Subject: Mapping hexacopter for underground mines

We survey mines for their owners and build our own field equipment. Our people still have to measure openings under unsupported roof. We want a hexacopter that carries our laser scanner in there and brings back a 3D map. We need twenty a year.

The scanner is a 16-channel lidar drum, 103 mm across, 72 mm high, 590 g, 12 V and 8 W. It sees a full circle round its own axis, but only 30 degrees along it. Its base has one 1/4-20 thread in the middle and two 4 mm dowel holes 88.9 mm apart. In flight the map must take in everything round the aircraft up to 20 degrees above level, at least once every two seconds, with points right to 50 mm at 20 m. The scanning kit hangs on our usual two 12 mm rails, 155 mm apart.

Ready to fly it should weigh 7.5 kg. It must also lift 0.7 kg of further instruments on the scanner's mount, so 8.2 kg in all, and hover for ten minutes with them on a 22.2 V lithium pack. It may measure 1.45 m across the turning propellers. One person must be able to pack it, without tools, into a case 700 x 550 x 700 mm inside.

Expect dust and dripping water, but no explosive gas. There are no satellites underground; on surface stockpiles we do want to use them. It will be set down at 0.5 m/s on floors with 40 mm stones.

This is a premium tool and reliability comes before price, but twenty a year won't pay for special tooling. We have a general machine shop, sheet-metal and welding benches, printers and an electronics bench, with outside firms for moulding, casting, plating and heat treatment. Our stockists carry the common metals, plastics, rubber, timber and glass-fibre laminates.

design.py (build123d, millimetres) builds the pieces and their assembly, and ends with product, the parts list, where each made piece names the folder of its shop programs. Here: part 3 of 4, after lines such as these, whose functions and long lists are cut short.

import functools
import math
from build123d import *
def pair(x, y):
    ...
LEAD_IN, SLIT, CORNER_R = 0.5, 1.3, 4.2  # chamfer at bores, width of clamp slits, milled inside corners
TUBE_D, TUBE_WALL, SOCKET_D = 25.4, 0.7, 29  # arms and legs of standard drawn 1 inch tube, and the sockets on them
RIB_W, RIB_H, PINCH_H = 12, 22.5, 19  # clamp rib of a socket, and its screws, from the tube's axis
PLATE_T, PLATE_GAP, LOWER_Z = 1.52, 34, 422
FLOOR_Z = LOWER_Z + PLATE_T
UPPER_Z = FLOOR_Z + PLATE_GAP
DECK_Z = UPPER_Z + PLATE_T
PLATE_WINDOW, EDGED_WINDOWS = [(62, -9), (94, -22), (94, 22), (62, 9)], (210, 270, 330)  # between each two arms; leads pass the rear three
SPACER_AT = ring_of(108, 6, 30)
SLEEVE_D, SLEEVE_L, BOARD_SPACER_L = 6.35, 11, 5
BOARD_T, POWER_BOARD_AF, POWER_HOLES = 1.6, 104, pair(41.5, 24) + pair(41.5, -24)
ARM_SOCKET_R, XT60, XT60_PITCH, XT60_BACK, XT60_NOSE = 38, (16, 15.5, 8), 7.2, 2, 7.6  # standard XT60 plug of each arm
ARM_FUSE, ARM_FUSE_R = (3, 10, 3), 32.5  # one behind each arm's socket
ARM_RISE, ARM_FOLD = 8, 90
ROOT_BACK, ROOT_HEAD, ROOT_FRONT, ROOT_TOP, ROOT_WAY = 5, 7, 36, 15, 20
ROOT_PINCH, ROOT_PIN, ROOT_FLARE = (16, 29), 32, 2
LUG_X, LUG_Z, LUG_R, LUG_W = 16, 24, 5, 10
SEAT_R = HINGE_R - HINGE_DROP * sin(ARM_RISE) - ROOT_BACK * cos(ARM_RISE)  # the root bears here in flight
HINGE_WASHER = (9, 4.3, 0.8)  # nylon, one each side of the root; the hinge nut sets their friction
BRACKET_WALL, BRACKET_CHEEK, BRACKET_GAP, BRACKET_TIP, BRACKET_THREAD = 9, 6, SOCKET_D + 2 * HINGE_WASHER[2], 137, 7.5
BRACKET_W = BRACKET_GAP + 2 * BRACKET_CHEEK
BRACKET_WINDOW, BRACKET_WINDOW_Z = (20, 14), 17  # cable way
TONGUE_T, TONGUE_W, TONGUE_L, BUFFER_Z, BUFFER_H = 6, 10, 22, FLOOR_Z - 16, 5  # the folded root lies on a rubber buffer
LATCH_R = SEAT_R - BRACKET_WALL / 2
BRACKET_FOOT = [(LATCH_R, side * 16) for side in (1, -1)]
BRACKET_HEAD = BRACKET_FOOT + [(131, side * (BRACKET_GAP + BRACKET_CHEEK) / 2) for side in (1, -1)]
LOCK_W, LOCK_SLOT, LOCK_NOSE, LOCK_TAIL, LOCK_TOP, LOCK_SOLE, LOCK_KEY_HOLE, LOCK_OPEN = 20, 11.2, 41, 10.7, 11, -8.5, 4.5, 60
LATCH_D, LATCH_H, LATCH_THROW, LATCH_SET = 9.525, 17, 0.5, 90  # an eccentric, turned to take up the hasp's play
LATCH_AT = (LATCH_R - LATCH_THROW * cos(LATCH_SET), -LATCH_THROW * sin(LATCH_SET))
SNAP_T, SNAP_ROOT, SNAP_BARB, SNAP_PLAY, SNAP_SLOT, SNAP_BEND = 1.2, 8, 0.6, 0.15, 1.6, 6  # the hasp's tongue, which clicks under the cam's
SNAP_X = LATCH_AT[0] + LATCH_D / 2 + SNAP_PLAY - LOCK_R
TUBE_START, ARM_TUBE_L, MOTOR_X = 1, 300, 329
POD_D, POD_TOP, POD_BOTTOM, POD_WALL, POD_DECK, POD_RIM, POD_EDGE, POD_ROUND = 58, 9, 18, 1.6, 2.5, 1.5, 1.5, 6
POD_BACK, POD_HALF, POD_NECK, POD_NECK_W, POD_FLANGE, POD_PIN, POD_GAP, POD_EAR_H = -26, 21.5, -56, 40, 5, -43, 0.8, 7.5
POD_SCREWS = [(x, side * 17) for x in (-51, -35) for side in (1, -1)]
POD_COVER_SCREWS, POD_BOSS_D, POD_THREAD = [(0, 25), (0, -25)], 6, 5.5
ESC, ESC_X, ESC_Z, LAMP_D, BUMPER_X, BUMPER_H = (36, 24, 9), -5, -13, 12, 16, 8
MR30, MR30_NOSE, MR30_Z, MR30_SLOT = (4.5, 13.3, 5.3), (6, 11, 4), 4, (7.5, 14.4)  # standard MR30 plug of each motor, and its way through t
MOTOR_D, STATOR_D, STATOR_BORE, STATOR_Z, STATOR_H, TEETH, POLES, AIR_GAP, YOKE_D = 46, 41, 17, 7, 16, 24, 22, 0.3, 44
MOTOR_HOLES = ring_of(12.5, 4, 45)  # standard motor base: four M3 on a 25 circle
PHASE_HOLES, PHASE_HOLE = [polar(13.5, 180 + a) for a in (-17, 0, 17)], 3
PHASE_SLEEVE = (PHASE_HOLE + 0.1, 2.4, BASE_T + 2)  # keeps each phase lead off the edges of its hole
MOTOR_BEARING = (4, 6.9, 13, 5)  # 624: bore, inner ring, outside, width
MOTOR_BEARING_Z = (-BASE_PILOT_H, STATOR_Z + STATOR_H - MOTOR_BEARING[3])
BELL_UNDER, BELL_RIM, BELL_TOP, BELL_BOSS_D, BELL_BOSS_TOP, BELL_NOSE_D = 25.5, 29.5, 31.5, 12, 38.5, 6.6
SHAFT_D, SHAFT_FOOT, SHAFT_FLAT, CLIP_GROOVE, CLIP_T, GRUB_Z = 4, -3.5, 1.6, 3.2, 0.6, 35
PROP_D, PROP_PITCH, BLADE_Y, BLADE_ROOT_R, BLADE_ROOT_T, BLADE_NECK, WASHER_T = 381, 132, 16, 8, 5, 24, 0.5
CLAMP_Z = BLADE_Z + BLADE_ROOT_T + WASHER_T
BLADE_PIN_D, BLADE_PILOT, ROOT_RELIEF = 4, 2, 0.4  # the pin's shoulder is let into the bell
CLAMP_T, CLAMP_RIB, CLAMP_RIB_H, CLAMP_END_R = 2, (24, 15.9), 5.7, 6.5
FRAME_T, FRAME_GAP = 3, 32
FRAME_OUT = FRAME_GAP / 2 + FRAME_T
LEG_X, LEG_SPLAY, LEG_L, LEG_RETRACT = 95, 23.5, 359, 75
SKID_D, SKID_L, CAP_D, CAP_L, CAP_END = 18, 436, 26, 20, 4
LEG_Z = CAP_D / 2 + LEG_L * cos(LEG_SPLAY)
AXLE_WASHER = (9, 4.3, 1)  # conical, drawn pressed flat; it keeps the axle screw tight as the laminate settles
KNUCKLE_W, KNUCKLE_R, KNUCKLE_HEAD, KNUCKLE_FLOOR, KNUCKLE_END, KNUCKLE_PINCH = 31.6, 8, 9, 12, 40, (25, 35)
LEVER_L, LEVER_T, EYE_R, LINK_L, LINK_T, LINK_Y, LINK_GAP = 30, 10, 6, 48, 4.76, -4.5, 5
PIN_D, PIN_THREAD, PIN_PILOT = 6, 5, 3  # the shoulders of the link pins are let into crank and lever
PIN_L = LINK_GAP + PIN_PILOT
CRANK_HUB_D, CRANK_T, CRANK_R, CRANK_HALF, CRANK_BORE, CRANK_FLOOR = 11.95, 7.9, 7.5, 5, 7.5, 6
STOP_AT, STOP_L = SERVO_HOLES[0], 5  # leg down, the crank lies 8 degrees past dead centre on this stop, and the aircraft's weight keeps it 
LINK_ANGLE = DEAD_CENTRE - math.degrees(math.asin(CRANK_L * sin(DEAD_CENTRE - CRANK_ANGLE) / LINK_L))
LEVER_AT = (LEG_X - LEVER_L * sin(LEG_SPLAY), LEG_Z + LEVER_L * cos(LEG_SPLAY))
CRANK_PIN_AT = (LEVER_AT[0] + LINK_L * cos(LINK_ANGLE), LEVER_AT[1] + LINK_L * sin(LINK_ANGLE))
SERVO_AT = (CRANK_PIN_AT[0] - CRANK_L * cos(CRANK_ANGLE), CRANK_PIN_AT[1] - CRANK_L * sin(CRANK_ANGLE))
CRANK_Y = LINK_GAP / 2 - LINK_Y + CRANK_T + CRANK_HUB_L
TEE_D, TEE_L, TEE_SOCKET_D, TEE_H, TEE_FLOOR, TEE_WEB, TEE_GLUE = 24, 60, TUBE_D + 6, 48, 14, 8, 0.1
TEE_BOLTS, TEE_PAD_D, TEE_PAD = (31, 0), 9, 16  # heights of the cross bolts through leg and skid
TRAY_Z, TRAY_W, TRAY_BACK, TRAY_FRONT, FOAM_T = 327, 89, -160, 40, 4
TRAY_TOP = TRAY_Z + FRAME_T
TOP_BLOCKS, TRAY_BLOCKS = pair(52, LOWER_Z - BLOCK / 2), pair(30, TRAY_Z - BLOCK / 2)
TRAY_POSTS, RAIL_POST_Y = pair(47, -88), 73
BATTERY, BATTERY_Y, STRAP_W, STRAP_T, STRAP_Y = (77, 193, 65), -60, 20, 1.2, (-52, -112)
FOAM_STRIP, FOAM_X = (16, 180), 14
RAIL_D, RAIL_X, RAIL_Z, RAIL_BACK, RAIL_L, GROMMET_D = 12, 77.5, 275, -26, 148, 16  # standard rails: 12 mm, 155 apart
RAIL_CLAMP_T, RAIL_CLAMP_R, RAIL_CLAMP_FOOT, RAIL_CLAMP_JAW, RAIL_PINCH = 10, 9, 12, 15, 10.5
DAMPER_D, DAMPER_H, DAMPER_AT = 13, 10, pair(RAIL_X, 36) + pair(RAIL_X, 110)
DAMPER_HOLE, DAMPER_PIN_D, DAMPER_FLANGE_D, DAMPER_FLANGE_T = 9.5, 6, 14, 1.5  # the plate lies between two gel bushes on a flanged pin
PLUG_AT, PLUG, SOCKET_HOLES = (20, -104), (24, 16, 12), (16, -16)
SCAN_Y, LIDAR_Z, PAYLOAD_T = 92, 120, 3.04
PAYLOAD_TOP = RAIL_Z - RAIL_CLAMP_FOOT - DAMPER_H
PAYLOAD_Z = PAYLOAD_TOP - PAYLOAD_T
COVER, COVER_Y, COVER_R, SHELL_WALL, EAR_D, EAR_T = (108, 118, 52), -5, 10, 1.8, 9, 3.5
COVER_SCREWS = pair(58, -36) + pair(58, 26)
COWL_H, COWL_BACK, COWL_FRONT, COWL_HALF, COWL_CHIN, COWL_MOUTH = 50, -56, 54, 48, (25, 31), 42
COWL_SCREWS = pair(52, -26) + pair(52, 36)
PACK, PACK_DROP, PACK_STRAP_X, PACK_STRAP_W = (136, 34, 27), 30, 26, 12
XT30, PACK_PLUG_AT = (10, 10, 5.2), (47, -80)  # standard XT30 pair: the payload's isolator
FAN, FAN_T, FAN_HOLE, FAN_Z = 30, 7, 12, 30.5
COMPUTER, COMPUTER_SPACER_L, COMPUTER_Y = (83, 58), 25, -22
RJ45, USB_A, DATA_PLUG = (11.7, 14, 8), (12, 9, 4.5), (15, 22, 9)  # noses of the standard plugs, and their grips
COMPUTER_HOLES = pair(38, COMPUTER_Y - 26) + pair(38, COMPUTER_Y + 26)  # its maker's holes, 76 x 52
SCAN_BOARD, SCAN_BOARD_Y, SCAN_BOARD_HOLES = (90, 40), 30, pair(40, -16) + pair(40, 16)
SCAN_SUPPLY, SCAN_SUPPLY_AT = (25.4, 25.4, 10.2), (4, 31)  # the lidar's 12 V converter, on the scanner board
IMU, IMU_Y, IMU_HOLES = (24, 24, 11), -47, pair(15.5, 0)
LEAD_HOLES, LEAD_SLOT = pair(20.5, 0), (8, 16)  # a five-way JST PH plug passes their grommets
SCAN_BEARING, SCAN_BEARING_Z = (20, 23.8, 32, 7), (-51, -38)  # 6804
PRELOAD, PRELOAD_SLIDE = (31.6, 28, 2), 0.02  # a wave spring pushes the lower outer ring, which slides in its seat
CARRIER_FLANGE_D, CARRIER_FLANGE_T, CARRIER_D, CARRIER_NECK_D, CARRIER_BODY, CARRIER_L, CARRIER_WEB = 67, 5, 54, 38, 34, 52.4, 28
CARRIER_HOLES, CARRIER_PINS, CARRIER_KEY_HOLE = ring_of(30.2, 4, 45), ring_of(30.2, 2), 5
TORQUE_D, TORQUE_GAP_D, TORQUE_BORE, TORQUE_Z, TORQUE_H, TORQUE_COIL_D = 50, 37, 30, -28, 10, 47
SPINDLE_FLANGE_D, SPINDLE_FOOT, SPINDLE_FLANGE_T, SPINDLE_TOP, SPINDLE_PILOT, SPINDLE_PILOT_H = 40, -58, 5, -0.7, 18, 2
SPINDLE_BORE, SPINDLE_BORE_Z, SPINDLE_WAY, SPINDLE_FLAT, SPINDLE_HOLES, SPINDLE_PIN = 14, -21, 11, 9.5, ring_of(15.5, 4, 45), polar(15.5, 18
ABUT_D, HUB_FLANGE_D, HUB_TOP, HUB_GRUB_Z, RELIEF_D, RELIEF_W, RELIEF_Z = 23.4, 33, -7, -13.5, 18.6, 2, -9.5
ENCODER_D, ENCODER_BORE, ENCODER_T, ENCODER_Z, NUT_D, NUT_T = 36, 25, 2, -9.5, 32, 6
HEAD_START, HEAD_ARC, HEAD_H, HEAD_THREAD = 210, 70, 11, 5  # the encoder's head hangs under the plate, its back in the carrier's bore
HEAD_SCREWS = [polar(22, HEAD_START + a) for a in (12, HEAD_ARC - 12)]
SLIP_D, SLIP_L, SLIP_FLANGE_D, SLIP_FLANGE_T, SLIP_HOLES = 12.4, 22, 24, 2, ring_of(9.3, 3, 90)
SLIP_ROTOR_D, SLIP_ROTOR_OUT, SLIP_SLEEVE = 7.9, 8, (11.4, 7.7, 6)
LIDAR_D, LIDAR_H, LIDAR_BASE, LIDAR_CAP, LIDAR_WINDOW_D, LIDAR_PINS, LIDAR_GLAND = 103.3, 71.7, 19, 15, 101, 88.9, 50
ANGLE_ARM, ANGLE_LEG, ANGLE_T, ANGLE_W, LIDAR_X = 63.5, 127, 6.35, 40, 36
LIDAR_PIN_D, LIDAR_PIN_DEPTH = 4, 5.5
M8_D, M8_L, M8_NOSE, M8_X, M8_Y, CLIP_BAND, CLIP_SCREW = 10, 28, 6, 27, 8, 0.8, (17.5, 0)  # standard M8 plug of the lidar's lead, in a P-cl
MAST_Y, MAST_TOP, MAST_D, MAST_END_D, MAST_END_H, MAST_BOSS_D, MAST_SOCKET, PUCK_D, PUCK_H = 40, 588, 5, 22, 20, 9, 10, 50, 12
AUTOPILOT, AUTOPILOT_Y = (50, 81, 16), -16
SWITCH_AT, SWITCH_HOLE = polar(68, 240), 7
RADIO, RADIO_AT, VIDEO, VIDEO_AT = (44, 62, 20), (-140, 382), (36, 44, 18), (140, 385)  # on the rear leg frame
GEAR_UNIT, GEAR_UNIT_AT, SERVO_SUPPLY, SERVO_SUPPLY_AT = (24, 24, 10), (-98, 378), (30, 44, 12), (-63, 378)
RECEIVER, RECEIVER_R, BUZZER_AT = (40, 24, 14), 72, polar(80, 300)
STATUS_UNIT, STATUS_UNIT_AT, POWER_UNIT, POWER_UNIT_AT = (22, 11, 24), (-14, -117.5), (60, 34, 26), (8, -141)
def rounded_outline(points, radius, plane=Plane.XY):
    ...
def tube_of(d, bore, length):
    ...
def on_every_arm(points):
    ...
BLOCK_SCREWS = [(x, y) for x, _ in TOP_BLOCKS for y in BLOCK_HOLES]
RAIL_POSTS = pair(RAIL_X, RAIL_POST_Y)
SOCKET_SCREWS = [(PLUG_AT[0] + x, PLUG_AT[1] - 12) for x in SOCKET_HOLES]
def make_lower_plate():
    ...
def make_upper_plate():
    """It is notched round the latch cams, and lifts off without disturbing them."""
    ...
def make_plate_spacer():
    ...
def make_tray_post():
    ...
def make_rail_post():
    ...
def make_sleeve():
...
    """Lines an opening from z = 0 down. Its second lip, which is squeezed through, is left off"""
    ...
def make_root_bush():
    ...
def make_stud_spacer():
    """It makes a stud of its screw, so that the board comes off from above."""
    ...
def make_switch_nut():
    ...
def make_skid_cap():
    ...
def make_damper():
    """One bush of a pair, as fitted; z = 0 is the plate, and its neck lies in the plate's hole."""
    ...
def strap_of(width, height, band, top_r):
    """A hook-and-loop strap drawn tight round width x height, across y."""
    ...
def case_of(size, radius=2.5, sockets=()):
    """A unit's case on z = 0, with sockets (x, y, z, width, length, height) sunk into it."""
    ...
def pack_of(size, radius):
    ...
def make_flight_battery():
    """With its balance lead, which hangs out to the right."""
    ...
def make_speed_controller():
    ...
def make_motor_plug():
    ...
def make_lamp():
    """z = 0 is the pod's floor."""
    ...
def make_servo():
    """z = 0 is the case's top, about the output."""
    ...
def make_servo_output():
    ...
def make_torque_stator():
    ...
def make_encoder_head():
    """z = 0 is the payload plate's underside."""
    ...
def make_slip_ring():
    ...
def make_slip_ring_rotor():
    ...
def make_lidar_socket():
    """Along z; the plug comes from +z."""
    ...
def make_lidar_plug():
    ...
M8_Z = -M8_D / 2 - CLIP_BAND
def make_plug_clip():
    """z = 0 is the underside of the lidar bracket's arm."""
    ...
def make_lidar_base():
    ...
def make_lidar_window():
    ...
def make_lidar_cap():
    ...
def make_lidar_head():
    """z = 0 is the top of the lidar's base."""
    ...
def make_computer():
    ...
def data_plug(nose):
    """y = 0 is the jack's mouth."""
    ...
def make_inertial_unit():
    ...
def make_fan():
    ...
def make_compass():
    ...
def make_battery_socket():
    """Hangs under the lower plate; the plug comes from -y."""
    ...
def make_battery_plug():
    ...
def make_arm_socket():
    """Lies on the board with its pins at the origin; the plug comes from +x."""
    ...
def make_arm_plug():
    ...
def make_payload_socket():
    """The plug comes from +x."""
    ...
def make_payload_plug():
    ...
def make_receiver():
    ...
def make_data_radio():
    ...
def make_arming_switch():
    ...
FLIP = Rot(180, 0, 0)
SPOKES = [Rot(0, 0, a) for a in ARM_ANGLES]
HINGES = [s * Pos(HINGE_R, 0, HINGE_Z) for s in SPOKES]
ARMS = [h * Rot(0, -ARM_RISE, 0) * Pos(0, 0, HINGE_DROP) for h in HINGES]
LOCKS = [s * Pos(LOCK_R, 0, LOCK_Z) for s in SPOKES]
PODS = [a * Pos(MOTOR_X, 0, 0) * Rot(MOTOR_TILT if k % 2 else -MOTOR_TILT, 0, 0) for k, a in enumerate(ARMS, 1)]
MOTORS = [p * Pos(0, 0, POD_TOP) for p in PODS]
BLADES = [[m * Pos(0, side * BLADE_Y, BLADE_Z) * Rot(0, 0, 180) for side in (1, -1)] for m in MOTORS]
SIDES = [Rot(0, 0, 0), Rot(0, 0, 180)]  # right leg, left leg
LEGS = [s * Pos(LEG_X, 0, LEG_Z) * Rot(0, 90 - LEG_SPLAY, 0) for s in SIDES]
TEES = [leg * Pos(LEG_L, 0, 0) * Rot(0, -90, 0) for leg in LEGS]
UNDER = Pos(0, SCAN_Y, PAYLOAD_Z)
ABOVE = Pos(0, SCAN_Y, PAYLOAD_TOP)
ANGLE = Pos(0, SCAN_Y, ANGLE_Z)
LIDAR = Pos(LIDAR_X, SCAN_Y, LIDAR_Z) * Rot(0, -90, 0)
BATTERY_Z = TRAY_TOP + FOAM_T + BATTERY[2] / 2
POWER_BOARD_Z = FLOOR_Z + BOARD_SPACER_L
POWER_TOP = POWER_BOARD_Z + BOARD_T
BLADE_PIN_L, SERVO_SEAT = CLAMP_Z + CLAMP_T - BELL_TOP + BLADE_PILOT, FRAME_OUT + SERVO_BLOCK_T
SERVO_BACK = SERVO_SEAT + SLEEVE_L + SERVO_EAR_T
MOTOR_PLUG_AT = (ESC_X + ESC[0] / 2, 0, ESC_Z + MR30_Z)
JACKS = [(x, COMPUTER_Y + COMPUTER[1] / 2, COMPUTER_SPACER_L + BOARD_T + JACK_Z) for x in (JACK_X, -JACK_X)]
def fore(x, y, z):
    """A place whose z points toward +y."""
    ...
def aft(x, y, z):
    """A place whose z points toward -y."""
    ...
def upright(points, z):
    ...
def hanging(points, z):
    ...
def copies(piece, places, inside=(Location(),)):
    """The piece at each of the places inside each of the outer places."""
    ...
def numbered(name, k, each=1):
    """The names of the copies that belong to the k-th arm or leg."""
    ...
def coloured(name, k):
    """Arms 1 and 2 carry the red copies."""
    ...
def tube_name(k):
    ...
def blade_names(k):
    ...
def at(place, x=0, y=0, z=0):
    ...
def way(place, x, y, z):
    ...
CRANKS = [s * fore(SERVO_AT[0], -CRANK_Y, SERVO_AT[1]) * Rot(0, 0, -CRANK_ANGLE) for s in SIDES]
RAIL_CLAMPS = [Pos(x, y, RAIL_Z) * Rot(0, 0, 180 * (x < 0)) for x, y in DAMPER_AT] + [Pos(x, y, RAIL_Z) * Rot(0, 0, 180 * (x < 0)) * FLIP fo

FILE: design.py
if __name__ == "__main__":
    pod_top, pod_clamp, pod_bottom, blade_clamp = make_pod_top(), make_pod_clamp(), make_pod_bottom(), make_blade_clamp()
    m3_washer, blade_washer, lamp = tube_of(7, 3.2, WASHER_T), tube_of(8, BLADE_PIN_D + 0.2, WASHER_T), make_lamp()
    assembly = Compound(children=[
        Pos(0, 0, LOWER_Z) * make_lower_plate(),  # Lower plate-1
        Pos(0, 0, UPPER_Z) * make_upper_plate(),  # Upper plate-1
        *copies(make_plate_spacer(), upright(SPACER_AT, FLOOR_Z)),  # Plate spacer
        *copies(make_arm_bracket(), SPOKES, [Pos(0, 0, FLOOR_Z)]),  # Arm bracket
        *copies(lining_of(RectangleRounded(*BRACKET_WINDOW[::-1], CORNER_R), BRACKET_WALL - 0.5), SPOKES, [Pos(SEAT_R - BRACKET_WALL, 0, FLOOR_Z + BRACKET_WINDOW_Z) * Rot(0, -90, 0)]),  # Bracket grommet
        *copies(rubber_foot(BUFFER_H), SPOKES, [Pos(SEAT_R, 0, BUFFER_Z) * Rot(0, -90, 0)]),  # Fold buffer
        *copies(lining_of(rounded_outline(PLATE_WINDOW, 5), PLATE_T + 0.5), [Pos(0, 0, FLOOR_Z), Pos(0, 0, DECK_Z)], [Rot(0, 0, a) for a in EDGED_WINDOWS]),  # Window edging
        *copies(button_screw(3, 8), hanging(on_every_arm(BRACKET_FOOT) + SPACER_AT, LOWER_Z)),  # Lower plate screw
        *copies(button_screw(3, 8), upright(on_every_arm(BRACKET_HEAD) + SPACER_AT, DECK_Z)),  # Upper plate screw
        *copies(make_latch_cam(), SPOKES, [Pos(*LATCH_AT, UPPER_Z) * Rot(0, 0, LATCH_SET)]),  # Latch cam
        *copies(cap_screw(4, 25), SPOKES, [Pos(LATCH_R, 0, UPPER_Z + LATCH_H)]),  # Latch screw
        *copies(cap_screw(4, 50), HINGES, [aft(0, -BRACKET_W / 2, 0)]),  # Hinge bolt
        *copies(tube_of(*HINGE_WASHER), HINGES, [fore(0, SOCKET_D / 2, 0), aft(0, -SOCKET_D / 2, 0)]),  # Hinge washer
        *copies(nyloc_nut(4), HINGES, [fore(0, BRACKET_W / 2, 0)]),  # Hinge nut
        Pos(0, 0, POWER_BOARD_Z) * make_distribution_board(),  # Distribution board-1
        *copies(make_stud_spacer(), upright(POWER_HOLES, FLOOR_Z)),  # Stud spacer
        *copies(button_screw(3, 14), hanging(POWER_HOLES, LOWER_Z)),  # Distribution screw
        *copies(nyloc_nut(3), upright(POWER_HOLES, POWER_TOP)),  # Distribution nut
        *copies(case_of(ARM_FUSE, 0.5), SPOKES, [Pos(ARM_FUSE_R, 0, POWER_TOP)]),  # Arm fuse
        *copies(make_arm_socket(), SPOKES, [Pos(ARM_SOCKET_R, 0, POWER_TOP)]),  # Arm socket
        *copies(make_arm_plug(), SPOKES, [Pos(ARM_SOCKET_R, 0, POWER_TOP)]),  # Arm plug
        # arms
        *copies(make_arm_root(), ARMS),  # Arm root
        *copies(cap_screw(3, 12), ARMS, [aft(x, -RIB_W / 2, -PINCH_H) for x in ROOT_PINCH]),  # Root screw
        *copies(button_screw(3, 4), ARMS, [Pos(ROOT_PIN, 0, ROOT_TOP)]),  # Root pin screw
        *copies(make_root_bush(), ARMS, [Pos(ROOT_FLARE - ROOT_BACK, 0, 0) * Rot(0, 90, 0)]),  # Root bush
        *copies(make_arm_tube(), ARMS[0::2], [Pos(TUBE_START, 0, 0) * Rot(0, 90, 0)]),  # Arm tube
        *copies(make_arm_tube_cw(), ARMS[1::2], [Pos(TUBE_START, 0, 0) * Rot(0, 90, 0)]),  # Arm tube CW
        *copies(make_arm_lock(), LOCKS),  # Arm lock
        *copies(m3_washer, LOCKS, [fore(0, LUG_W / 2, 0), aft(0, -LUG_W / 2, 0)]),  # Lock washer

        *copies(button_screw(3, 25), LOCKS, [aft(0, -LOCK_W / 2, 0)]),  # Lock screw
        *copies(nyloc_nut(3), LOCKS, [fore(0, LOCK_W / 2, 0)]),  # Lock nut
        *copies(pod_top, PODS[:2]),  # Front pod top
        *copies(pod_top, PODS[2:]),  # Pod top
        *copies(pod_bottom, PODS[:2]),  # Front pod bottom
        *copies(pod_bottom, PODS[2:]),  # Pod bottom
        *copies(pod_clamp, PODS[:2]),  # Front pod clamp
        *copies(pod_clamp, PODS[2:]),  # Pod clamp
        *copies(dowel(3, 4), PODS, [Pos(POD_PIN, 0, SOCKET_D / 2 - 4)]),  # Pod pin
        *copies(cap_screw(2.5, 12), PODS, hanging(POD_SCREWS + POD_COVER_SCREWS, -POD_EAR_H)),  # Pod screw
        *copies(rubber_foot(BUMPER_H), PODS[2::3], [Pos(BUMPER_X, 0, -POD_BOTTOM)]),  # Pod bumper
        *copies(make_speed_controller(), PODS, [Pos(ESC_X, 0, ESC_Z)]),  # Speed controller
        *copies(make_motor_plug(), PODS, [Pos(*MOTOR_PLUG_AT)]),  # Motor plug
        *copies(lamp, PODS[:2], [Pos(0, 0, POD_WALL - POD_BOTTOM)]),  # Front lamp
        *copies(lamp, PODS[2:], [Pos(0, 0, POD_WALL - POD_BOTTOM)]),  # Lamp
        # rotors
        *copies(make_motor_base(), MOTORS),  # Motor base
        *copies(cap_screw(3, 6), MOTORS, hanging(MOTOR_HOLES, -POD_DECK)),  # Motor screw
        *copies(tube_of(*PHASE_SLEEVE), MOTORS, upright(PHASE_HOLES, -1)),  # Phase sleeve
        *copies(make_motor_stator(), MOTORS, [Pos(0, 0, STATOR_Z)]),  # Motor stator
        *copies(outer_ring(MOTOR_BEARING), MOTORS, [Pos(0, 0, z) for z in MOTOR_BEARING_Z]),  # Motor bearing outer
        *copies(inner_ring(MOTOR_BEARING), MOTORS, [Pos(0, 0, z) for z in MOTOR_BEARING_Z]),  # Motor bearing inner
        *copies(make_motor_shaft(), MOTORS),  # Motor shaft
        *copies(e_clip(), MOTORS, [Pos(0, 0, CLIP_Z)]),  # Shaft clip
        *copies(make_motor_bell(), MOTORS),  # Motor bell
        *copies(make_magnet_ring(), MOTORS),  # Magnet ring
        *copies(set_screw(3, 4), MOTORS, [Pos(SHAFT_FLAT + 4, 0, GRUB_Z) * Rot(0, 90, 0)]),  # Bell set screw
        *copies(blade_clamp, MOTORS[:2], [Pos(0, 0, CLAMP_Z)]),  # Front blade clamp
        *copies(blade_clamp, MOTORS[2:], [Pos(0, 0, CLAMP_Z)]),  # Blade clamp
        *copies(blade_washer, MOTORS, [Pos(0, side * BLADE_Y, BELL_TOP) for side in (1, -1)]),  # Blade washer
        *copies(blade_washer, MOTORS, [Pos(0, side * BLADE_Y, CLAMP_Z - WASHER_T) for side in (1, -1)]),  # Blade wave washer
        *copies(shoulder_screw(BLADE_PIN_D, BLADE_PIN_L), MOTORS, [Pos(0, side * BLADE_Y, CLAMP_Z + CLAMP_T) for side in (1, -1)]),  # Blade screw
        *copies(make_blade_ccw(), [b for two in BLADES[0::2] for b in two]),  # Blade CCW
        *copies(make_blade_cw(), [b for two in BLADES[1::2] for b in two]),  # Blade CW
        # landing gear
        *copies(make_leg_frame(), SIDES, [aft(0, -FRAME_GAP / 2, 0)]),  # Leg frame
        *copies(make_frame_block(), [Pos(x, 0, z) for x, z in TOP_BLOCKS + TRAY_BLOCKS]),  # Frame block
        *copies(button_screw(3, 8), SIDES, [aft(x, -FRAME_OUT, z) for x, z in TOP_BLOCKS + TRAY_BLOCKS]),  # Frame screw
        *copies(button_screw(3, 8), upright(BLOCK_SCREWS + TRAY_POSTS + RAIL_POSTS + SOCKET_SCREWS, FLOOR_Z)),  # Hanger screw
        *copies(make_leg_axle(), SIDES, [fore(LEG_X, -FRAME_GAP / 2, LEG_Z)]),  # Leg axle
        *copies(tube_of(*AXLE_WASHER), SIDES, [aft(x, -FRAME_OUT, z) for x, z in pair(LEG_X, LEG_Z)]),  # Axle washer
        *copies(button_screw(4, 10), SIDES, [aft(x, -FRAME_OUT - AXLE_WASHER[2], z) for x, z in pair(LEG_X, LEG_Z)]),  # Axle screw
        *copies(make_leg_knuckle(), LEGS),  # Leg knuckle
        *copies(cap_screw(3, 12), LEGS, [aft(x, -RIB_W / 2, PINCH_H) for x in KNUCKLE_PINCH]),  # Knuckle screw
        *copies(make_leg_tube(), TEES, [Pos(0, 0, TEE_FLOOR)]),  # Leg tube
        *copies(make_tee(), TEES),  # Tee
        *copies(m3_washer, TEES, [Location((side * TEE_PAD, 0, z), (0, side * 90, 0)) for side in (-1, 1) for z in TEE_BOLTS]),  # Tee washer
        *copies(cap_screw(3, 40), TEES, [Location((-TEE_PAD - WASHER_T, 0, z), (0, -90, 0)) for z in TEE_BOLTS]),  # Tee screw
        *copies(nyloc_nut(3), TEES, [Location((TEE_PAD + WASHER_T, 0, z), (0, 90, 0)) for z in TEE_BOLTS]),  # Tee nut
        *copies(make_skid(), TEES, [fore(0, -SKID_L / 2, 0)]),  # Skid
        *copies(make_skid_cap(), TEES, [fore(0, SKID_L / 2, 0), aft(0, -SKID_L / 2, 0)]),  # Skid cap
        *copies(make_servo(), SIDES, [fore(SERVO_AT[0], -CRANK_Y - 1, SERVO_AT[1])]),  # Leg servo
        *copies(make_servo_output(), CRANKS, [Pos(0, 0, -1)]),  # Servo output
        *copies(make_servo_block(), SIDES, [aft(SERVO_AT[0], -FRAME_OUT, SERVO_AT[1])]),  # Servo block
        *copies(make_sleeve(), SIDES, [aft(x, -SERVO_SEAT, z) for x, z in SERVO_BOLTS]),  # Servo sleeve
        *copies(m3_washer, SIDES, [aft(x, -SERVO_BACK, z) for x, z in SERVO_BOLTS]),  # Servo washer
        *copies(cap_screw(3, 8), SIDES, [aft(x, -SERVO_BACK - WASHER_T, z) for x, z in SERVO_BOLTS]),  # Servo screw
        *copies(button_screw(3, 16), SIDES, [fore(x, -FRAME_GAP / 2, z) for x, z in SERVO_BOLTS[1:]]),  # Servo block screw
        *copies(make_crank_stop(), SIDES, [fore(x, -FRAME_GAP / 2, z) for x, z in SERVO_BOLTS[:1]]),  # Crank stop
        *copies(button_screw(3, 20), SIDES, [fore(x, STOP_L - FRAME_GAP / 2, z) for x, z in SERVO_BOLTS[:1]]),  # Stop screw
        *copies(make_bush(), SIDES, [fore(SERVO_AT[0], -FRAME_GAP / 2, SERVO_AT[1])]),  # Crank bush
        *copies(make_crank(), CRANKS),  # Crank
        *copies(flange_screw(), CRANKS, [Pos(0, 0, CRANK_FLOOR)]),  # Crank screw
        *copies(make_link(), SIDES, [aft(LEVER_AT[0], LINK_Y + LINK_T / 2, LEVER_AT[1]) * Rot(0, 0, LINK_ANGLE)]),  # Link
        *copies(shoulder_screw(PIN_D, PIN_L), SIDES, [fore(CRANK_PIN_AT[0], LINK_Y + LINK_GAP / 2, CRANK_PIN_AT[1]), aft(LEVER_AT[0], LINK_Y - LINK_GAP / 2, LEVER_AT[1])]),  # Link pin
        # battery
        Pos(0, 0, TRAY_Z) * make_battery_tray(),  # Battery tray-1
        *copies(make_tray_post(), upright(TRAY_POSTS, TRAY_TOP)),  # Tray post
        *copies(button_screw(3, 8), upright(TRAY_SCREWS, TRAY_TOP) + hanging(TRAY_POSTS, TRAY_Z)),  # Tray screw
        *copies(make_battery_pad(), upright(pair(FOAM_X, BATTERY_Y), TRAY_TOP)),  # Battery pad
        Pos(0, BATTERY_Y, BATTERY_Z) * make_flight_battery(),  # Flight battery-1
        *copies(strap_of(BATTERY[0], BATTERY[2] + FOAM_T + FRAME_T, STRAP_W, 5), [Pos(0, y, BATTERY_Z - (FOAM_T + FRAME_T) / 2) for y in STRAP_Y]),  # Battery strap
        Pos(*PLUG_AT, LOWER_Z) * make_battery_socket(),  # Battery socket-1
        Pos(*PLUG_AT, LOWER_Z) * make_battery_plug(),  # Battery plug-1
        # rails
        *copies(make_rail(), [fore(x, y, RAIL_Z) for x, y in pair(RAIL_X, RAIL_BACK)]),  # Rail
        *copies(make_grommet(), SIDES, [aft(x, -(FRAME_GAP + FRAME_T) / 2, z) for x, z in pair(RAIL_X, RAIL_Z)]),  # Rail grommet
        *copies(make_rail_clamp(), RAIL_CLAMPS),  # Rail clamp
        *copies(cap_screw(3, 16), RAIL_CLAMPS, [Pos(RAIL_PINCH, 0, RAIL_CLAMP_R)]),  # Rail clamp screw
        *copies(make_rail_post(), upright(RAIL_POSTS, RAIL_Z + RAIL_CLAMP_FOOT)),  # Rail post
        *copies(set_screw(3, 12), upright(RAIL_POSTS, RAIL_Z + RAIL_CLAMP_FOOT + 7)),  # Post stud
        *copies(make_damper(), upright(DAMPER_AT, PAYLOAD_TOP) + hanging(DAMPER_AT, PAYLOAD_Z)),  # Damper
        *copies(make_damper_pin(), upright(DAMPER_AT, PAYLOAD_Z - DAMPER_H)),  # Damper pin
        *copies(button_screw(3, 30), hanging(DAMPER_AT, PAYLOAD_Z - DAMPER_H - DAMPER_FLANGE_T)),  # Damper screw
        # mapping payload
        UNDER * make_payload_plate(),  # Payload plate-1
        *copies(lining_of(SlotOverall(*LEAD_SLOT[::-1], rotation=90), PAYLOAD_T + 0.5), [ABOVE], upright(LEAD_HOLES, 0)),  # Lead grommet
        ABOVE * make_payload_cover(),  # Payload cover-1
        UNDER * make_scanner_cowl(),  # Scanner cowl-1
        *copies(button_screw(2.5, 6), [ABOVE * p for p in upright(COVER_SCREWS, EAR_T)] + [UNDER * p for p in hanging(COWL_SCREWS, -EAR_T)]),  # Cover screw
        ABOVE * aft(*FAN_AT) * make_fan(),  # Fan-1
        *copies(button_screw(2.5, 8), [ABOVE * fore(x, FAN_AT[1] + SHELL_WALL, FAN_Z + z) for x, z in FAN_SCREWS]),  # Fan screw
        ABOVE * Pos(0, COMPUTER_Y, COMPUTER_SPACER_L) * make_computer(),  # Computer-1
        ABOVE * Pos(*JACKS[0]) * data_plug(RJ45),  # Network plug-1
        ABOVE * Pos(*JACKS[1]) * data_plug(USB_A),  # USB plug-1
        *copies(make_computer_spacer(), [ABOVE], upright(COMPUTER_HOLES, 0)),  # Computer spacer
        *copies(cap_screw(3, 30), [ABOVE], upright(COMPUTER_HOLES, COMPUTER_SPACER_L + BOARD_T)),  # Computer screw
        *copies(make_board_spacer(), [ABOVE], upright(SCAN_BOARD_SCREWS, 0)),  # Board spacer
        ABOVE * Pos(0, SCAN_BOARD_Y, BOARD_SPACER_L) * make_scanner_board(),  # Scanner board-1
        ABOVE * Pos(*SCAN_SUPPLY_AT, BOARD_SPACER_L + BOARD_T) * case_of(SCAN_SUPPLY, 1),  # Lidar supply-1
        *copies(button_screw(3, 10), [ABOVE], upright(SCAN_BOARD_SCREWS, BOARD_SPACER_L + BOARD_T)),  # Scanner board screw
        ABOVE * Pos(0, IMU_Y, 0) * make_inertial_unit(),  # Inertial unit-1
        *copies(button_screw(3, 6), [ABOVE], upright(IMU_SCREWS, 3)),  # Inertial unit screw
        UNDER * Pos(0, COWL_BACK - PACK[1] / 2, -PACK_DROP) * pack_of(PACK, 3),  # Payload battery-1
        *copies(strap_of(PACK[2], PACK[1] + 2, PACK_STRAP_W, 3), [UNDER * Pos(x, y, -PACK_DROP) * Rot(90, 0, 0) * Rot(0, 0, 90) for x, y in pair(PACK_STRAP_X, COWL_BACK + 1 - PACK[1] / 2)]),  # Payload strap
        ABOVE * Pos(*PACK_PLUG_AT, 0) * make_payload_socket(),  # Payload socket-1
        ABOVE * Pos(*PACK_PLUG_AT, 0) * make_payload_plug(),  # Payload plug-1
        # turntable and lidar
        UNDER * make_bearing_carrier(),  # Bearing carrier-1
        *copies(dowel(3, 8), [UNDER], upright(CARRIER_PINS, -CARRIER_FLANGE_T)),  # Carrier pin
        *copies(button_screw(3, 8), [ABOVE], upright(CARRIER_HOLES, 0)),  # Carrier screw
        *copies(outer_ring(SCAN_BEARING), [UNDER * Pos(0, 0, z) for z in SCAN_BEARING_Z]),  # Spindle bearing outer
        *copies(inner_ring(SCAN_BEARING), [UNDER * Pos(0, 0, z) for z in SCAN_BEARING_Z]),  # Spindle bearing inner
        UNDER * Pos(0, 0, SPACER_Z) * make_bearing_spacer(),  # Bearing spacer-1
        UNDER * Pos(0, 0, SPACER_Z) * tube_of(*PRELOAD),  # Preload wave washer-1
        UNDER * make_spindle(),  # Spindle-1
        UNDER * make_rotor_hub(),  # Rotor hub-1
        UNDER * aft(0, -SPINDLE_FLAT - 5, HUB_GRUB_Z) * set_screw(3, 5),  # Hub set screw-1
        UNDER * Pos(0, 0, TORQUE_Z) * make_torque_stator(),  # Turntable stator-1
        UNDER * Pos(0, 0, TORQUE_Z) * tube_of(TORQUE_GAP_D, TORQUE_BORE, TORQUE_H),  # Turntable rotor-1
        UNDER * Pos(0, 0, ENCODER_Z) * tube_of(ENCODER_D, ENCODER_BORE, ENCODER_T),  # Encoder ring-1
        UNDER * make_encoder_head(),  # Encoder head-1
        *copies(cap_screw(2, 6), [ABOVE], upright(HEAD_SCREWS, 0)),  # Encoder screw
        UNDER * Pos(0, 0, HUB_TOP) * make_lock_nut(),  # Spindle nut-1
        ABOVE * make_slip_ring(),  # Slip ring-1
        ABOVE * make_slip_ring_rotor(),  # Slip ring rotor-1
        ABOVE * Pos(0, 0, -SLIP_L - SLIP_ROTOR_OUT) * tube_of(*SLIP_SLEEVE),  # Slip ring sleeve-1
        *copies(cap_screw(2, 5), [ABOVE], upright(SLIP_HOLES, SLIP_FLANGE_T)),  # Slip ring screw
        ANGLE * make_lidar_bracket(),  # Lidar bracket-1
        ANGLE * Pos(0, 0, -ANGLE_T) * FLIP * lining_of(Circle(SPINDLE_PILOT / 2), ANGLE_T - SPINDLE_PILOT_H - 0.5),  # Spindle grommet-1
        ANGLE * Pos(*SPINDLE_PIN, -5) * dowel(3, 10),  # Spindle pin-1
        *copies(cap_screw(3, 10), [ANGLE], hanging(SPINDLE_HOLES, -ANGLE_T)),  # Bracket screw
        ANGLE * Pos(0, 0, -ANGLE_T) * make_plug_clip(),  # Plug clip-1
        ANGLE * Pos(*CLIP_SCREW, -ANGLE_T - 2 * CLIP_BAND) * FLIP * button_screw(3, 6),  # Clip screw-1
        ANGLE * fore(M8_X, M8_Y, M8_Z - ANGLE_T) * make_lidar_socket(),  # Lidar socket-1
        ANGLE * fore(M8_X, M8_Y, M8_Z - ANGLE_T) * make_lidar_plug(),  # Lidar plug-1
        LIDAR * Pos(LIDAR_PINS / 2, 0, -LIDAR_PIN_DEPTH) * dowel(LIDAR_PIN_D, 10),  # Lidar pin-1
        LIDAR * Pos(-LIDAR_PINS / 2, 0, 0) * make_diamond_pin(),  # Lidar diamond pin-1
        LIDAR * Pos(0, 0, -ANGLE_T) * FLIP * cap_screw(6.35, 12.7),  # Lidar screw-1
        LIDAR * make_lidar_base(),  # Lidar base-1
        LIDAR * Pos(0, 0, LIDAR_BASE) * make_lidar_window(),  # Lidar window-1
        LIDAR * Pos(0, 0, LIDAR_H - LIDAR_CAP) * make_lidar_cap(),  # Lidar cap-1
        LIDAR * Pos(0, 0, LIDAR_BASE) * make_lidar_head(),  # Lidar head-1
        # avionics
        Pos(0, AUTOPILOT_Y, DECK_Z) * make_autopilot_pad(),  # Autopilot pad-1
        Pos(0, AUTOPILOT_Y, DECK_Z + FOAM_T) * case_of(AUTOPILOT, 5, [(0, -AUTOPILOT[1] / 2, 8, 38, 8, 8)]),  # Autopilot-1
        Pos(0, AUTOPILOT_Y, DECK_Z + FOAM_T + AUTOPILOT[2]) * make_autopilot_hood(),  # Autopilot hood-1
        *copies(make_mast_end(), [Pos(0, MAST_Y, DECK_Z), Pos(0, MAST_Y, MAST_TOP - PUCK_H) * FLIP]),  # Mast end
        Pos(0, MAST_Y, DECK_Z + MAST_END_H - MAST_SOCKET) * make_mast_rod(),  # Mast rod-1
        Pos(0, MAST_Y, UPPER_Z) * FLIP * button_screw(3, 8),  # Mast screw-1
        Pos(0, MAST_Y, MAST_TOP - PUCK_H) * make_compass(),  # Compass-1
        SPOKES[0] * Pos(RECEIVER_R, 0, DECK_Z) * make_receiver(),  # Receiver-1
        Pos(*SWITCH_AT, DECK_Z) * make_arming_switch(),  # Arming switch-1
        Pos(*SWITCH_AT, UPPER_Z) * FLIP * make_switch_nut(),  # Switch nut-1
        Pos(*BUZZER_AT, DECK_Z) * case_of((20, 20, 12), 9.5),  # Buzzer-1
        Pos(*STATUS_UNIT_AT, FLOOR_Z) * case_of(STATUS_UNIT, 2, [(0, -5.5, 7, 8, 6, 3)]),  # Status lamp-1
        aft(RADIO_AT[0], -FRAME_OUT, RADIO_AT[1]) * make_data_radio(),  # Data radio-1
        aft(VIDEO_AT[0], -FRAME_OUT, VIDEO_AT[1]) * case_of(VIDEO, 4, [(0, y, VIDEO[2], 24, 2, 2) for y in range(-15, 16, 5)]),  # Map radio-1
        aft(GEAR_UNIT_AT[0], -FRAME_OUT, GEAR_UNIT_AT[1]) * case_of(GEAR_UNIT),  # Gear controller-1
        aft(SERVO_SUPPLY_AT[0], -FRAME_OUT, SERVO_SUPPLY_AT[1]) * case_of(SERVO_SUPPLY),  # Servo supply-1
        Pos(*POWER_UNIT_AT, TRAY_Z) * FLIP * case_of(POWER_UNIT, 3),  # Power module-1
    ])

    # ------------------------------------------------------------ pieces
    G10, GRP, ALUMINIUM, BLACK, RED, WHITE = "G10 laminate", "filament-wound GRP", "aluminium 6061-T6", "#1d1d20 plastic", "#b81f1a plastic", "#e6e4de plastic"

    def made(folder, material, finish):
        return {"folder": folder, "material": material, "finish": finish}

    def unit(name, finish, grams, material="ABS", threads=()):
        return {"bought": name, "finish": finish, "material": material, "grams": grams} | ({"threads": list(threads)} if threads else {})

    def thread(male, d, pitch, start, end):
        return {"male": male, "d": d, "pitch": pitch, "from": list(start), "to": list(end)}

    def standard(name, finish="blackened steel"):
        return {"bought": name, "finish": finish}

    MOTOR = "frameless outrunner motor set 4116, 400 rpm/V, 22.2 V 610 W"
    TORQUE_MOTOR = "frameless torque motor set 50 x 10, 12 V 15 W"
    LEG_SERVO = "metal-gear servo, standard size, 7.4 V 3.5 N m, 270 deg"
    PUCK = "16-channel lidar with its own spin motor, 103 x 72, 12 V 8 W, IP67"
    ENCODER = "magnetic ring encoder, 14 bit absolute, 5 V with 3.3 V logic, bore 25"
    SLIP_RING = "capsule slip ring 12.4 mm, 12 ways, 2 A, Ethernet"
    pieces = {  # a bought unit's material is that of its case or its main part
        "Lower plate": made("lower_plate", ALUMINIUM, "black anodised"), "Upper plate": made("upper_plate", ALUMINIUM, "black anodised"),
        "Plate spacer": made("plate_spacer", ALUMINIUM, "aluminium"), "Tray post": made("tray_post", ALUMINIUM, "aluminium"), "Rail post": made("rail_post", ALUMINIUM, "aluminium"),
        "Arm bracket": made("arm_bracket", ALUMINIUM, "black anodised"), "Arm root": made("arm_root", ALUMINIUM, "black anodised"),
        "Arm lock": made("arm_lock", "PETG", RED), "Arm tube": made("arm_tube", ALUMINIUM, "black anodised"), "Arm tube CW": made("arm_tube_cw", ALUMINIUM, "black anodised"),
        "Latch cam": made("latch_cam", "aluminium 7075-T6", "aluminium"), "Servo block": made("servo_block", ALUMINIUM, "black anodised"), "Servo sleeve": made("sleeve", ALUMINIUM, "aluminium"),
        "Board spacer": made("board_spacer", "acetal (POM)", WHITE), "Computer spacer": made("computer_spacer", ALUMINIUM, "aluminium"),
        "Front pod top": made("pod_top", ALUMINIUM, "red anodised"), "Pod top": made("pod_top", ALUMINIUM, "black anodised"),
        "Front pod clamp": made("pod_clamp", ALUMINIUM, "red anodised"), "Pod clamp": made("pod_clamp", ALUMINIUM, "black anodised"),
        "Front pod bottom": made("pod_bottom", "ASA", RED), "Pod bottom": made("pod_bottom", "ASA", "#3a3a3d plastic"),
        "Motor base": made("motor_base", "aluminium 7075-T6", "black anodised"), "Motor bell": made("motor_bell", "aluminium 7075-T6", "black anodised"),
        "Motor shaft": made("motor_shaft", "stainless steel 420", "stainless steel"),
        "Front blade clamp": made("blade_clamp", ALUMINIUM, "red anodised"), "Blade clamp": made("blade_clamp", ALUMINIUM, "black anodised"),
        "Leg frame": made("leg_frame", G10, BLACK), "Frame block": made("frame_block", ALUMINIUM, "black anodised"),
        "Leg axle": made("leg_axle", "stainless steel 303", "stainless steel"), "Leg knuckle": made("leg_knuckle", "aluminium 7075-T6", "black anodised"),
        "Leg tube": made("leg_tube", ALUMINIUM, "black anodised"), "Skid": made("skid", GRP, "#2a2a2d plastic"), "Tee": made("tee", "PETG", BLACK),
        "Crank": made("crank", "aluminium 7075-T6", "aluminium"), "Link": made("link", ALUMINIUM, "aluminium"), "Crank stop": made("crank_stop", ALUMINIUM, "aluminium"),
        "Battery tray": made("battery_tray", G10, BLACK), "Battery pad": made("battery_pad", "foam", "black foam"), "Autopilot pad": made("autopilot_pad", "foam", "black foam"),
        "Rail": made("rail", GRP, "#2a2a2d plastic"), "Rail clamp": made("rail_clamp", ALUMINIUM, "red anodised"), "Damper pin": made("damper_pin", ALUMINIUM, "aluminium"),
        "Payload plate": made("payload_plate", ALUMINIUM, "aluminium"), "Payload cover": made("payload_cover", "PETG", "#2b2e3a plastic"), "Scanner cowl": made("scanner_cowl", "PETG", "#3a3a3d plastic"),
        "Bearing carrier": made("bearing_carrier", ALUMINIUM, "aluminium"), "Spindle": made("spindle", "aluminium 7075-T6", "aluminium"),
        "Bearing spacer": made("bearing_spacer", ALUMINIUM, "aluminium"), "Rotor hub": made("rotor_hub", ALUMINIUM, "aluminium"), "Lidar bracket": made("lidar_bracket", ALUMINIUM, "aluminium"),
        "Autopilot hood": made("autopilot_hood", "ASA", "#3a3a3d plastic"),
        "Mast end": made("mast_end", ALUMINIUM, "black anodised"), "Mast rod": made("mast_rod", ALUMINIUM, "black anodised"),
        "Distribution board": made("distribution_board", "FR4", "green plastic"), "Scanner board": made("scanner_board", "FR4", "green plastic"),
        "Phase sleeve": unit("silicone lead bush 3.1 x 2.4 x 6", "black rubber", 0.03, "silicone"),
        "Motor stator": unit(MOTOR, "copper", 94, "copper"), "Magnet ring": unit(MOTOR, "#8d8f94 paint", 40, "mild steel S235"),
        "Speed controller": unit("brushless speed controller 6S 40 A, coated against drips, with MR30 socket and 5 V lamp output", "aluminium", 26, "aluminium 6061-T6"),
        "Motor plug": unit("plug MR30, 3 poles, keyed, 30 A", "#e8c020 plastic", 1.2, "PA6"),
        "Front lamp": unit("LED lamp module 12 mm, red, 5 V 0.3 W", "red plastic", 2, "PC"), "Lamp": unit("LED lamp module 12 mm, green, 5 V 0.3 W", "clear", 2, "PC"),
        "Blade CCW": unit("folding propeller blade 15 x 5.2 in, anticlockwise", BLACK, 12, "PA6-GF30"), "Blade CW": unit("folding propeller blade 15 x 5.2 in, clockwise", BLACK, 12, "PA6-GF30"),
        "Leg servo": unit(LEG_SERVO, BLACK, 62), "Servo output": unit(LEG_SERVO, "steel", 4, "steel C45", [thread(False, 3, 0.5, (0, 0, 5), (0, 0, -3))]),
        "Axle washer": unit("conical spring washer DIN 6796 M4, 4.3 x 9 x 1, free height 1.3, stainless", "stainless steel", 0.4, "stainless spring steel 301"),
        "Crank bush": unit("flanged steel-backed bush 12 x 14 x 12, PTFE-lined", "steel", 5, "mild steel S235"),
        "Link pin": unit("shoulder screw 6 x 8, short M5 thread, class 12.9, zinc flake", "zinc steel", 5, "alloy steel 42CrMo4", [thread(True, PIN_THREAD, 0.8, (0, 0, -PIN_L), (0, 0, -PIN_L - SHOULDER[PIN_D][1]))]),
        "Blade screw": unit("shoulder screw 4 x 10, M3, class 12.9, zinc flake", "zinc steel", 2, "alloy steel 42CrMo4", [thread(True, 3, 0.5, (0, 0, -BLADE_PIN_L), (0, 0, -BLADE_PIN_L - SHOULDER[BLADE_PIN_D][1]))]),
        "Blade washer": unit("nylon shim washer 4.2 x 8 x 0.5", WHITE, 0.02, "PA6"), "Blade wave washer": unit("light wave spring washer 4.2 x 8, free height 0.9, 20 N at 0.5", "steel", 0.06, "spring steel"),
        "Crank screw": unit("flanged button head screw M3 x 8", "stainless steel", 0.6, "stainless steel 304", [thread(True, 3, 0.5, (0, 0, 0), (0, 0, -8))]),
        "Skid cap": unit("rubber end cap for 18 mm tube", "black rubber", 7, "rubber"), "Rail grommet": unit("flanged rubber bush 12 x 16 x 6", "#d8b9a0 rubber", 1.2, "rubber"),

        "Damper": unit("silicone gel damper bush 13 x 11, bore 6, 4 N/mm, squeezed to 10", "black rubber", 1.2, "silicone"),
        "Flight battery": unit("lithium-polymer pack 6S 22.2 V 14 Ah 15 C, with protection and thermistor", "#d9d8d2 plastic", 1900),
        "Payload battery": unit("lithium-polymer pack 3S 11.1 V 2.7 Ah, with protection and thermistor", "#2f6fd0 plastic", 215),
        "Battery strap": unit("hook-and-loop strap 20 mm", "black fabric", 7, "fabric"), "Payload strap": unit("hook-and-loop strap 12 mm", "black fabric", 2, "fabric"),
        "Battery socket": unit("anti-spark panel socket, 2 poles, keyed, 200 A peak", RED, 16, "PA6", [thread(False, 3, 0.5, (x, -12, 0), (x, -12, -6)) for x in SOCKET_HOLES]),
        "Battery plug": unit("anti-spark plug, 2 poles, keyed, 200 A peak", RED, 14, "PA6"),
        "Payload socket": unit("cable socket XT30, 2 poles, keyed, 30 A", "#e8c020 plastic", 1, "PA6"), "Payload plug": unit("cable plug XT30, 2 poles, keyed, 30 A", "#e8c020 plastic", 1, "PA6"),
        "Arm socket": unit("board socket XT60PW-F, 2 poles, keyed, 60 A", "#e8c020 plastic", 3.5, "PA6"), "Arm plug": unit("plug XT60-M, 2 poles, keyed, 60 A", "#e8c020 plastic", 3.5, "PA6"),
        "Arm fuse": unit("surface-mounted fuse 10 x 3 x 3, 40 A 60 V", WHITE, 0.3, "FR4"),
        "Fan": unit("fan 30 x 30 x 7, 5 V 0.6 W", BLACK, 6, "PBT-GF30", [thread(False, 2.5, 0.45, (x, y, 0), (x, y, FAN_T)) for x, y in FAN_SCREWS]),  # the screws cut these threads
        "Computer": unit("single-board computer 83 x 58 with 480 GB storage and heat sink, 5 V 13 W", "aluminium", 95, "aluminium 6061-T6"),
        "Inertial unit": unit("MEMS inertial unit, 5 V 0.3 W", "#e0661c plastic", 16),
        "Lidar supply": unit("board converter 25.4 x 25.4 x 10.2, 9-18 V to 12 V 1.25 A", BLACK, 17),
        "Turntable stator": unit(TORQUE_MOTOR, "copper", 62, "copper"), "Turntable rotor": unit(TORQUE_MOTOR, "steel", 27, "mild steel S235"),
        "Encoder ring": unit(ENCODER, "steel", 9, "stainless steel 420"), "Encoder head": unit(ENCODER, "green plastic", 3, threads=[thread(False, 2, 0.4, (x, y, 0), (x, y, -HEAD_THREAD)) for x, y in HEAD_SCREWS]),
        "Preload wave washer": unit("wave spring washer 28 x 31.6 for a 6804 bearing, free height 3.2, 60 N at 2", "steel", 0.6, "spring steel"),
        "Slip ring sleeve": unit("soft silicone sleeve 11.4 x 7.7 x 6, 20 Shore A", "black rubber", 0.4, "silicone"),
        "Lidar socket": unit("cable socket M8, 8 poles, keyed, shielded, 1.5 A", BLACK, 6, "PA6"), "Lidar plug": unit("cable plug M8, 8 poles, keyed, shielded, 1.5 A", BLACK, 6, "PA6"),
        "Plug clip": unit("nylon P-clip for 10 mm", BLACK, 0.5, "PA6"),
        "Network plug": unit("plug RJ45 with boot", "#9a9894 plastic", 3, "PC"), "USB plug": unit("plug USB-A, moulded", BLACK, 4, "PVC"),
        "Slip ring": unit(SLIP_RING, BLACK, 8), "Slip ring rotor": unit(SLIP_RING, BLACK, 2),
        "Spindle nut": unit("lock nut KM4, M20 x 1", "steel", 19, "steel C45", [thread(False, 20, 1, (0, 0, 0), (0, 0, NUT_T))]),
        "Lidar base": unit(PUCK, "aluminium", 210, "aluminium 6061-T6", [thread(False, 6.35, 1.27, (0, 0, 0), (0, 0, 7.5))]),
        "Lidar window": unit(PUCK, "#16241f plastic", 30, "PC"), "Lidar cap": unit(PUCK, "aluminium", 70, "aluminium 6061-T6"), "Lidar head": unit(PUCK, BLACK, 280, "aluminium 6061-T6"),
        "Lidar screw": unit("socket cap screw 1/4-20 x 1/2", "stainless steel", 6, "stainless steel 304", [thread(True, 6.35, 1.27, (0, 0, 0), (0, 0, -12.7))]),
        "Autopilot": unit("autopilot with gyros and barometer, 5 V 2.5 W", BLACK, 40), "Compass": unit("compass and satellite receiver, 50 mm, 5 V 0.3 W", WHITE, 30),
        "Receiver": unit("radio-control receiver 2.4 GHz, 5 V 0.5 W", BLACK, 14), "Arming switch": unit("arming push switch with lamp, 7 mm, 5 V", "aluminium", 4, threads=[thread(True, SWITCH_HOLE, 0.75, (0, 0, 0), (0, 0, -8))]),
        "Switch nut": unit("panel nut M7 x 0.75", "steel", 0.6, "steel C45", [thread(False, SWITCH_HOLE, 0.75, (0, 0, 0), (0, 0, 2))]),
        "Bracket grommet": unit("rubber grommet for an opening of 20 x 14", "black rubber", 0.6, "rubber"), "Lead grommet": unit("rubber grommet for a slot of 16 x 8", "black rubber", 0.2, "rubber"),
        "Root bush": unit("rubber push-in bush for a hole of 20", "black rubber", 0.3, "rubber"), "Window edging": unit("rubber edge strip for 1.5 mm plate, 125 long", "black rubber", 0.7, "rubber"),
        "Fold buffer": standard("FOOT 10x5", "black rubber"), "Pod bumper": standard("FOOT 10x8", "black rubber"), "Hinge washer": standard("NYLON M4", WHITE),
        "Spindle grommet": unit("rubber push-in bush for a hole of 18", "black rubber", 0.3, "rubber"),
        "Stud spacer": unit("hexagon spacer M3 x 5, tapped through", "brass", 0.8, "brass", [thread(False, 3, 0.5, (0, 0, 0), (0, 0, BOARD_SPACER_L))]),
        "Buzzer": unit("piezo buzzer 5 V", "#8d8f94 plastic", 5), "Status lamp": unit("status lamp and USB port, 5 V 0.5 W", WHITE, 10),
        "Data radio": unit("telemetry radio 900 MHz, 5 V 3 W", BLACK, 55), "Map radio": unit("network radio 5.8 GHz, 12 V 5 W", "#e4d8d4 plastic", 35),
        "Gear controller": unit("landing gear controller, 2 servos, 7.4 V", WHITE, 8), "Servo supply": unit("fused converter 22.2 V to 7.4 V 8 A", WHITE, 25),
        "Power module": unit("fused power module 22.2 V to 5 V 3 A and 12 V 2 A", "#cfd0d4 plastic", 55),
        "Motor bearing outer": standard("BEARING 624", "steel"), "Motor bearing inner": standard("BEARING 624", "steel"),
        "Spindle bearing outer": standard("BEARING 6804", "steel"), "Spindle bearing inner": standard("BEARING 6804", "steel"),
        "Shaft clip": standard("DIN6799 3.2"),
        "Lock washer": unit("light wave spring washer 3.2 x 7, free height 0.9, 20 N at 0.5", "steel", 0.05, "spring steel"), **{f"{name} washer": standard("ISO7089 M3", "stainless steel") for name in ("Tee", "Servo")},
        "Pod pin": standard("ISO2338 3x4", "steel"), "Carrier pin": standard("ISO2338 3x8", "steel"), "Spindle pin": standard("ISO2338 3x10", "steel"), "Lidar pin": standard("ISO2338 4x10", "steel"),
        "Lidar diamond pin": unit("diamond locating pin, head 4 x 5, shank 3 m6 x 5, hardened and ground", "steel", 0.6, "bearing steel 100Cr6"),
        "Hinge nut": standard("ISO10511 M4", "steel"), **{name: standard("ISO10511 M3", "steel") for name in ("Distribution nut", "Lock nut", "Tee nut")},
        **{f"{name} screw": standard("ISO7380 M3x8", "stainless steel") for name in ("Lower plate", "Upper plate", "Frame", "Hanger", "Tray", "Carrier", "Mast")},
        **{f"{name} screw": standard(f"ISO7380 {size}", "stainless steel") for name, size in (("Distribution", "M3x14"), ("Root pin", "M3x4"), ("Lock", "M3x25"), ("Axle", "M4x10"), ("Servo block", "M3x16"), ("Stop", "M3x20"), ("Damper", "M3x30"), ("Clip", "M3x6"), ("Cover", "M2.5x6"), ("Fan", "M2.5x8"), ("Scanner board", "M3x10"), ("Inertial unit", "M3x6"))},
        **{f"{name} screw": standard(f"ISO4762 {size}", "stainless steel") for name, size in (("Root", "M3x12"), ("Pod", "M2.5x12"), ("Motor", "M3x6"), ("Knuckle", "M3x12"), ("Tee", "M3x40"), ("Servo", "M3x8"), ("Encoder", "M2x6"), ("Rail clamp", "M3x16"), ("Computer", "M3x30"), ("Slip ring", "M2x5"), ("Bracket", "M3x10"))},
        "Latch screw": standard("ISO4762 M4x25", "zinc steel"), "Hinge bolt": standard("ISO4762 M4x50", "stainless steel"), "Bell set screw": standard("ISO4026 M3x4"), "Hub set screw": standard("ISO4026 M3x5"), "Post stud": standard("ISO4026 M3x12"),
    }
    pieces["Spindle"]["threads"] = [thread(True, 20, 1, (0, 0, SPINDLE_TOP), (0, 0, RELIEF_Z + RELIEF_W))]

    # ------------------------------------------------------------ bodies, joints and order
    WORLD = Location()
    bodies, joins, joints, stops, loops, drives, limbs, followers = {"frame": ["Lower plate-1"]}, [], [], [], [], [], [], []

    def put(names, place=WORLD, side=None, travel=40):
        names = [names] if isinstance(names, str) else names
        return {"put": names} | ({"from": way(place, *side), "travel": travel} if side else {})

    def hinge(name, on, place, axis, **more):
        joints.append({"name": name, "type": "hinge", "on": on, "moves": name, "at": at(place), "axis": way(place, *axis)} | more)

    X, Y, Z, LESS_X, LESS_Y, LESS_Z = (1, 0, 0), (0, 1, 0), (0, 0, 1), (-1, 0, 0), (0, -1, 0), (0, 0, -1)
    SIDE_FOLD = 82.03  # the two side arms come to rest with their bumpers on the legs
    arm_steps, lock_steps = [], []
    for k, (arm, lock, motor) in enumerate(zip(ARMS, LOCKS, MOTORS), 1):
        def own(name, each=1):
            return numbered(name, k, each)

        root, hasp, cam, esc, plug, base, stator, shaft, clip, bell, magnets, pin, bush = (own(name)[0] for name in ("Arm root", "Arm lock", "Latch cam", "Speed controller", "Motor plug", "Motor base", "Motor stator", "Motor shaft", "Shaft clip", "Motor bell", "Magnet ring", "Pod pin", "Root bush"))
        top, jaw, bottom, light, clamp = (coloured(name, k) for name in ("Pod top", "Pod clamp", "Pod bottom", "Lamp", "Blade clamp"))
        outers, inners, washers, blades = own("Motor bearing outer", 2), own("Motor bearing inner", 2), own("Blade washer", 2), blade_names(k)
        tube, waves, screws, bumpers = tube_name(k), own("Blade wave washer", 2), own("Pod screw", 6), [] if k % 3 else [f"Pod bumper-{k // 3}"]
        bodies[f"arm {k}"] = [root, bush, tube, top, jaw, bottom, esc, plug, light, base, stator, pin, *outers, *bumpers, *own("Root screw", 2), *own("Root pin screw"), *screws, *own("Motor screw", 4), *own("Phase sleeve", 3)]
        bodies[f"lock {k}"] = [hasp, *own("Lock washer", 2), *own("Lock screw"), *own("Lock nut")]
        bodies[f"rotor {k}"] = [bell, magnets, shaft, clip, clamp, *inners, *washers, *waves, *own("Bell set screw"), *own("Blade screw", 2)]
        joins += [[root, tube, "clamp"], [top, tube, "clamp"], [jaw, tube, "clamp"], [pin, top, "press"], [bush, root, "press"], [plug, esc, "press"], [stator, base, "glue"], [shaft, bell, "press"], [clip, shaft, "snap"]]
        joins += [[magnets, bell, "press"]]  # home against the rim, with retaining compound
        joins += [[stuck, bottom, "glue"] for stuck in (esc, light, *bumpers)] + [[f"Fold buffer-{k}", f"Arm bracket-{k}", "glue"]]  # the controller sits on foam tape, the lamp in silicone
        joins += [[held, base, "press"] for held in outers + own("Phase sleeve", 3)] + [[ring, shaft, "press"] for ring in inners]  # the inner rings are a push fit between bell and clip
        fold = ARM_FOLD if k % 3 else SIDE_FOLD
        hinge(f"arm {k}", "frame", HINGES[k - 1], Y, range=[0, fold], after={f"lock {k}": LOCK_OPEN}, holds_by=[hasp, cam])
        hinge(f"lock {k}", f"arm {k}", lock, Y, range=[0, LOCK_OPEN], holds_by=[hasp, cam])
        limbs.append({"name": f"snap {k}", "of": hasp, "box": [[SNAP_TIP[0] - 0.2, -LOCK_W, SNAP_END - 0.2], [SNAP_X + SNAP_T + 0.2, LOCK_W, SNAP_ROOT - 0.7]],
                      "at": at(lock, SNAP_X + SNAP_T / 2, 0, SNAP_ROOT - 0.7), "axis": way(lock, *LESS_Y), "range": [0, SNAP_BEND]})
        followers.append({"joint": f"snap {k}", "between": [f"snap {k}", cam], "toward": -1})
        hinge(f"rotor {k}", f"arm {k}", motor, Z if k % 2 else LESS_Z)
        drives.append({"joint": f"rotor {k}", "by": [stator, magnets], "rated": 0.4, "peak": 0.62, "speed": 45000})
        stops += [{"joint": f"arm {k}", "at": 0, "between": [root, f"Arm bracket-{k}"]},
                  {"joint": f"arm {k}", "at": fold, "between": [root, f"Fold buffer-{k}"] if k % 3 else [*bumpers, f"Leg tube-{3 - k // 3}"]},
                  {"joint": f"lock {k}", "at": 0, "between": [hasp, f"Latch screw-{k}"]}, {"joint": f"lock {k}", "at": LOCK_OPEN, "between": [hasp, root]}]
        for letter, blade, place, axis, washer in zip("ab", blades, BLADES[k - 1], (LESS_Z, Z), waves):
            bodies[f"blade {k}{letter}"] = [blade]
            hinge(f"blade {k}{letter}", f"rotor {k}", place, axis, range=[0, 180], holds_by=[washer, blade])
            stops += [{"joint": f"blade {k}{letter}", "at": end, "between": [blade, clamp]} for end in (0, 180)]
        arm_steps += [
            {"group": f"rotor {k}", "steps": [put(bell), put(magnets, motor, LESS_Z)]},  # then balanced on a mandrel to G6.3, with putty in the ring
            # No press goes through the balls: the lower bearing is pushed onto the shaft by its inner ring, and into the base by its outer ring.
            # Base and shaft then stand on one stepped anvil, for the upper bearing, pushed by both rings, and the bell, pushed flush with the shaft.
            {"group": f"shaft {k}", "steps": [put(shaft), put([outers[0], inners[0]], motor, LESS_Z, 10), put(clip, motor, LESS_X, 25)]},
            {"group": f"motor {k}", "steps": [put(base), put(f"@shaft {k}", motor, LESS_Z, 45), put([outers[1], inners[1]], motor, Z, 25), put(own("Phase sleeve", 3), motor, LESS_Z, 10), put(stator, motor, Z, 35),
                                              put(f"@rotor {k}", motor, Z), put(own("Bell set screw"), motor, X, 25)]},
            {"group": f"pod top {k}", "steps": [put(top), put(pin, motor, Z, 10), put(f"@motor {k}", motor, Z, 20), put(own("Motor screw", 4), motor, LESS_Z, 20)]},
            {"group": f"pod bottom {k}", "steps": [put(bottom), put(light, motor, Z, 30), put(esc, motor, Z, 20), {"put": [plug], "path": [[round(n * v, 4) for v in way(motor, *axis)] for n, axis in ((MR30_NOSE[0] + 0.5, X), (20, Z))]}, *[put(bumper, motor, LESS_Z, 10) for bumper in bumpers]]},
            {"group": f"arm {k}", "steps": [put(root), put(bush, arm, LESS_X, 10), put(tube, arm, X), put(own("Root pin screw"), arm, Z, 20), put(own("Root screw", 2), arm, LESS_Y, 25),
                                            put(f"@pod top {k}", motor, Z, 25), put(jaw, motor, LESS_Z, 25), put(screws[:4], motor, LESS_Z, 30), put(f"@pod bottom {k}", motor, LESS_Z, 25), put(screws[4:], motor, LESS_Z, 30),
                                            put(washers, motor, Z, 10), put(blades, motor, Z, 15), put(waves, motor, Z, 10), put(clamp, motor, Z, 15), put(own("Blade screw", 2), motor, Z, 20)]},
            put(f"@arm {k}", arm, X, 30), put(own("Hinge washer", 2), arm, X, 15), put(own("Hinge bolt"), arm, LESS_Y, 55), put(own("Hinge nut"), arm, Y, 12)]
        lock_steps += [put(own("Lock washer", 2), lock, Z, 15), put(hasp, lock, Z, 25), put(own("Lock screw"), lock, LESS_Y, 25), put(own("Lock nut"), lock, Y, 10)]

    frame_steps, leg_steps = [], []
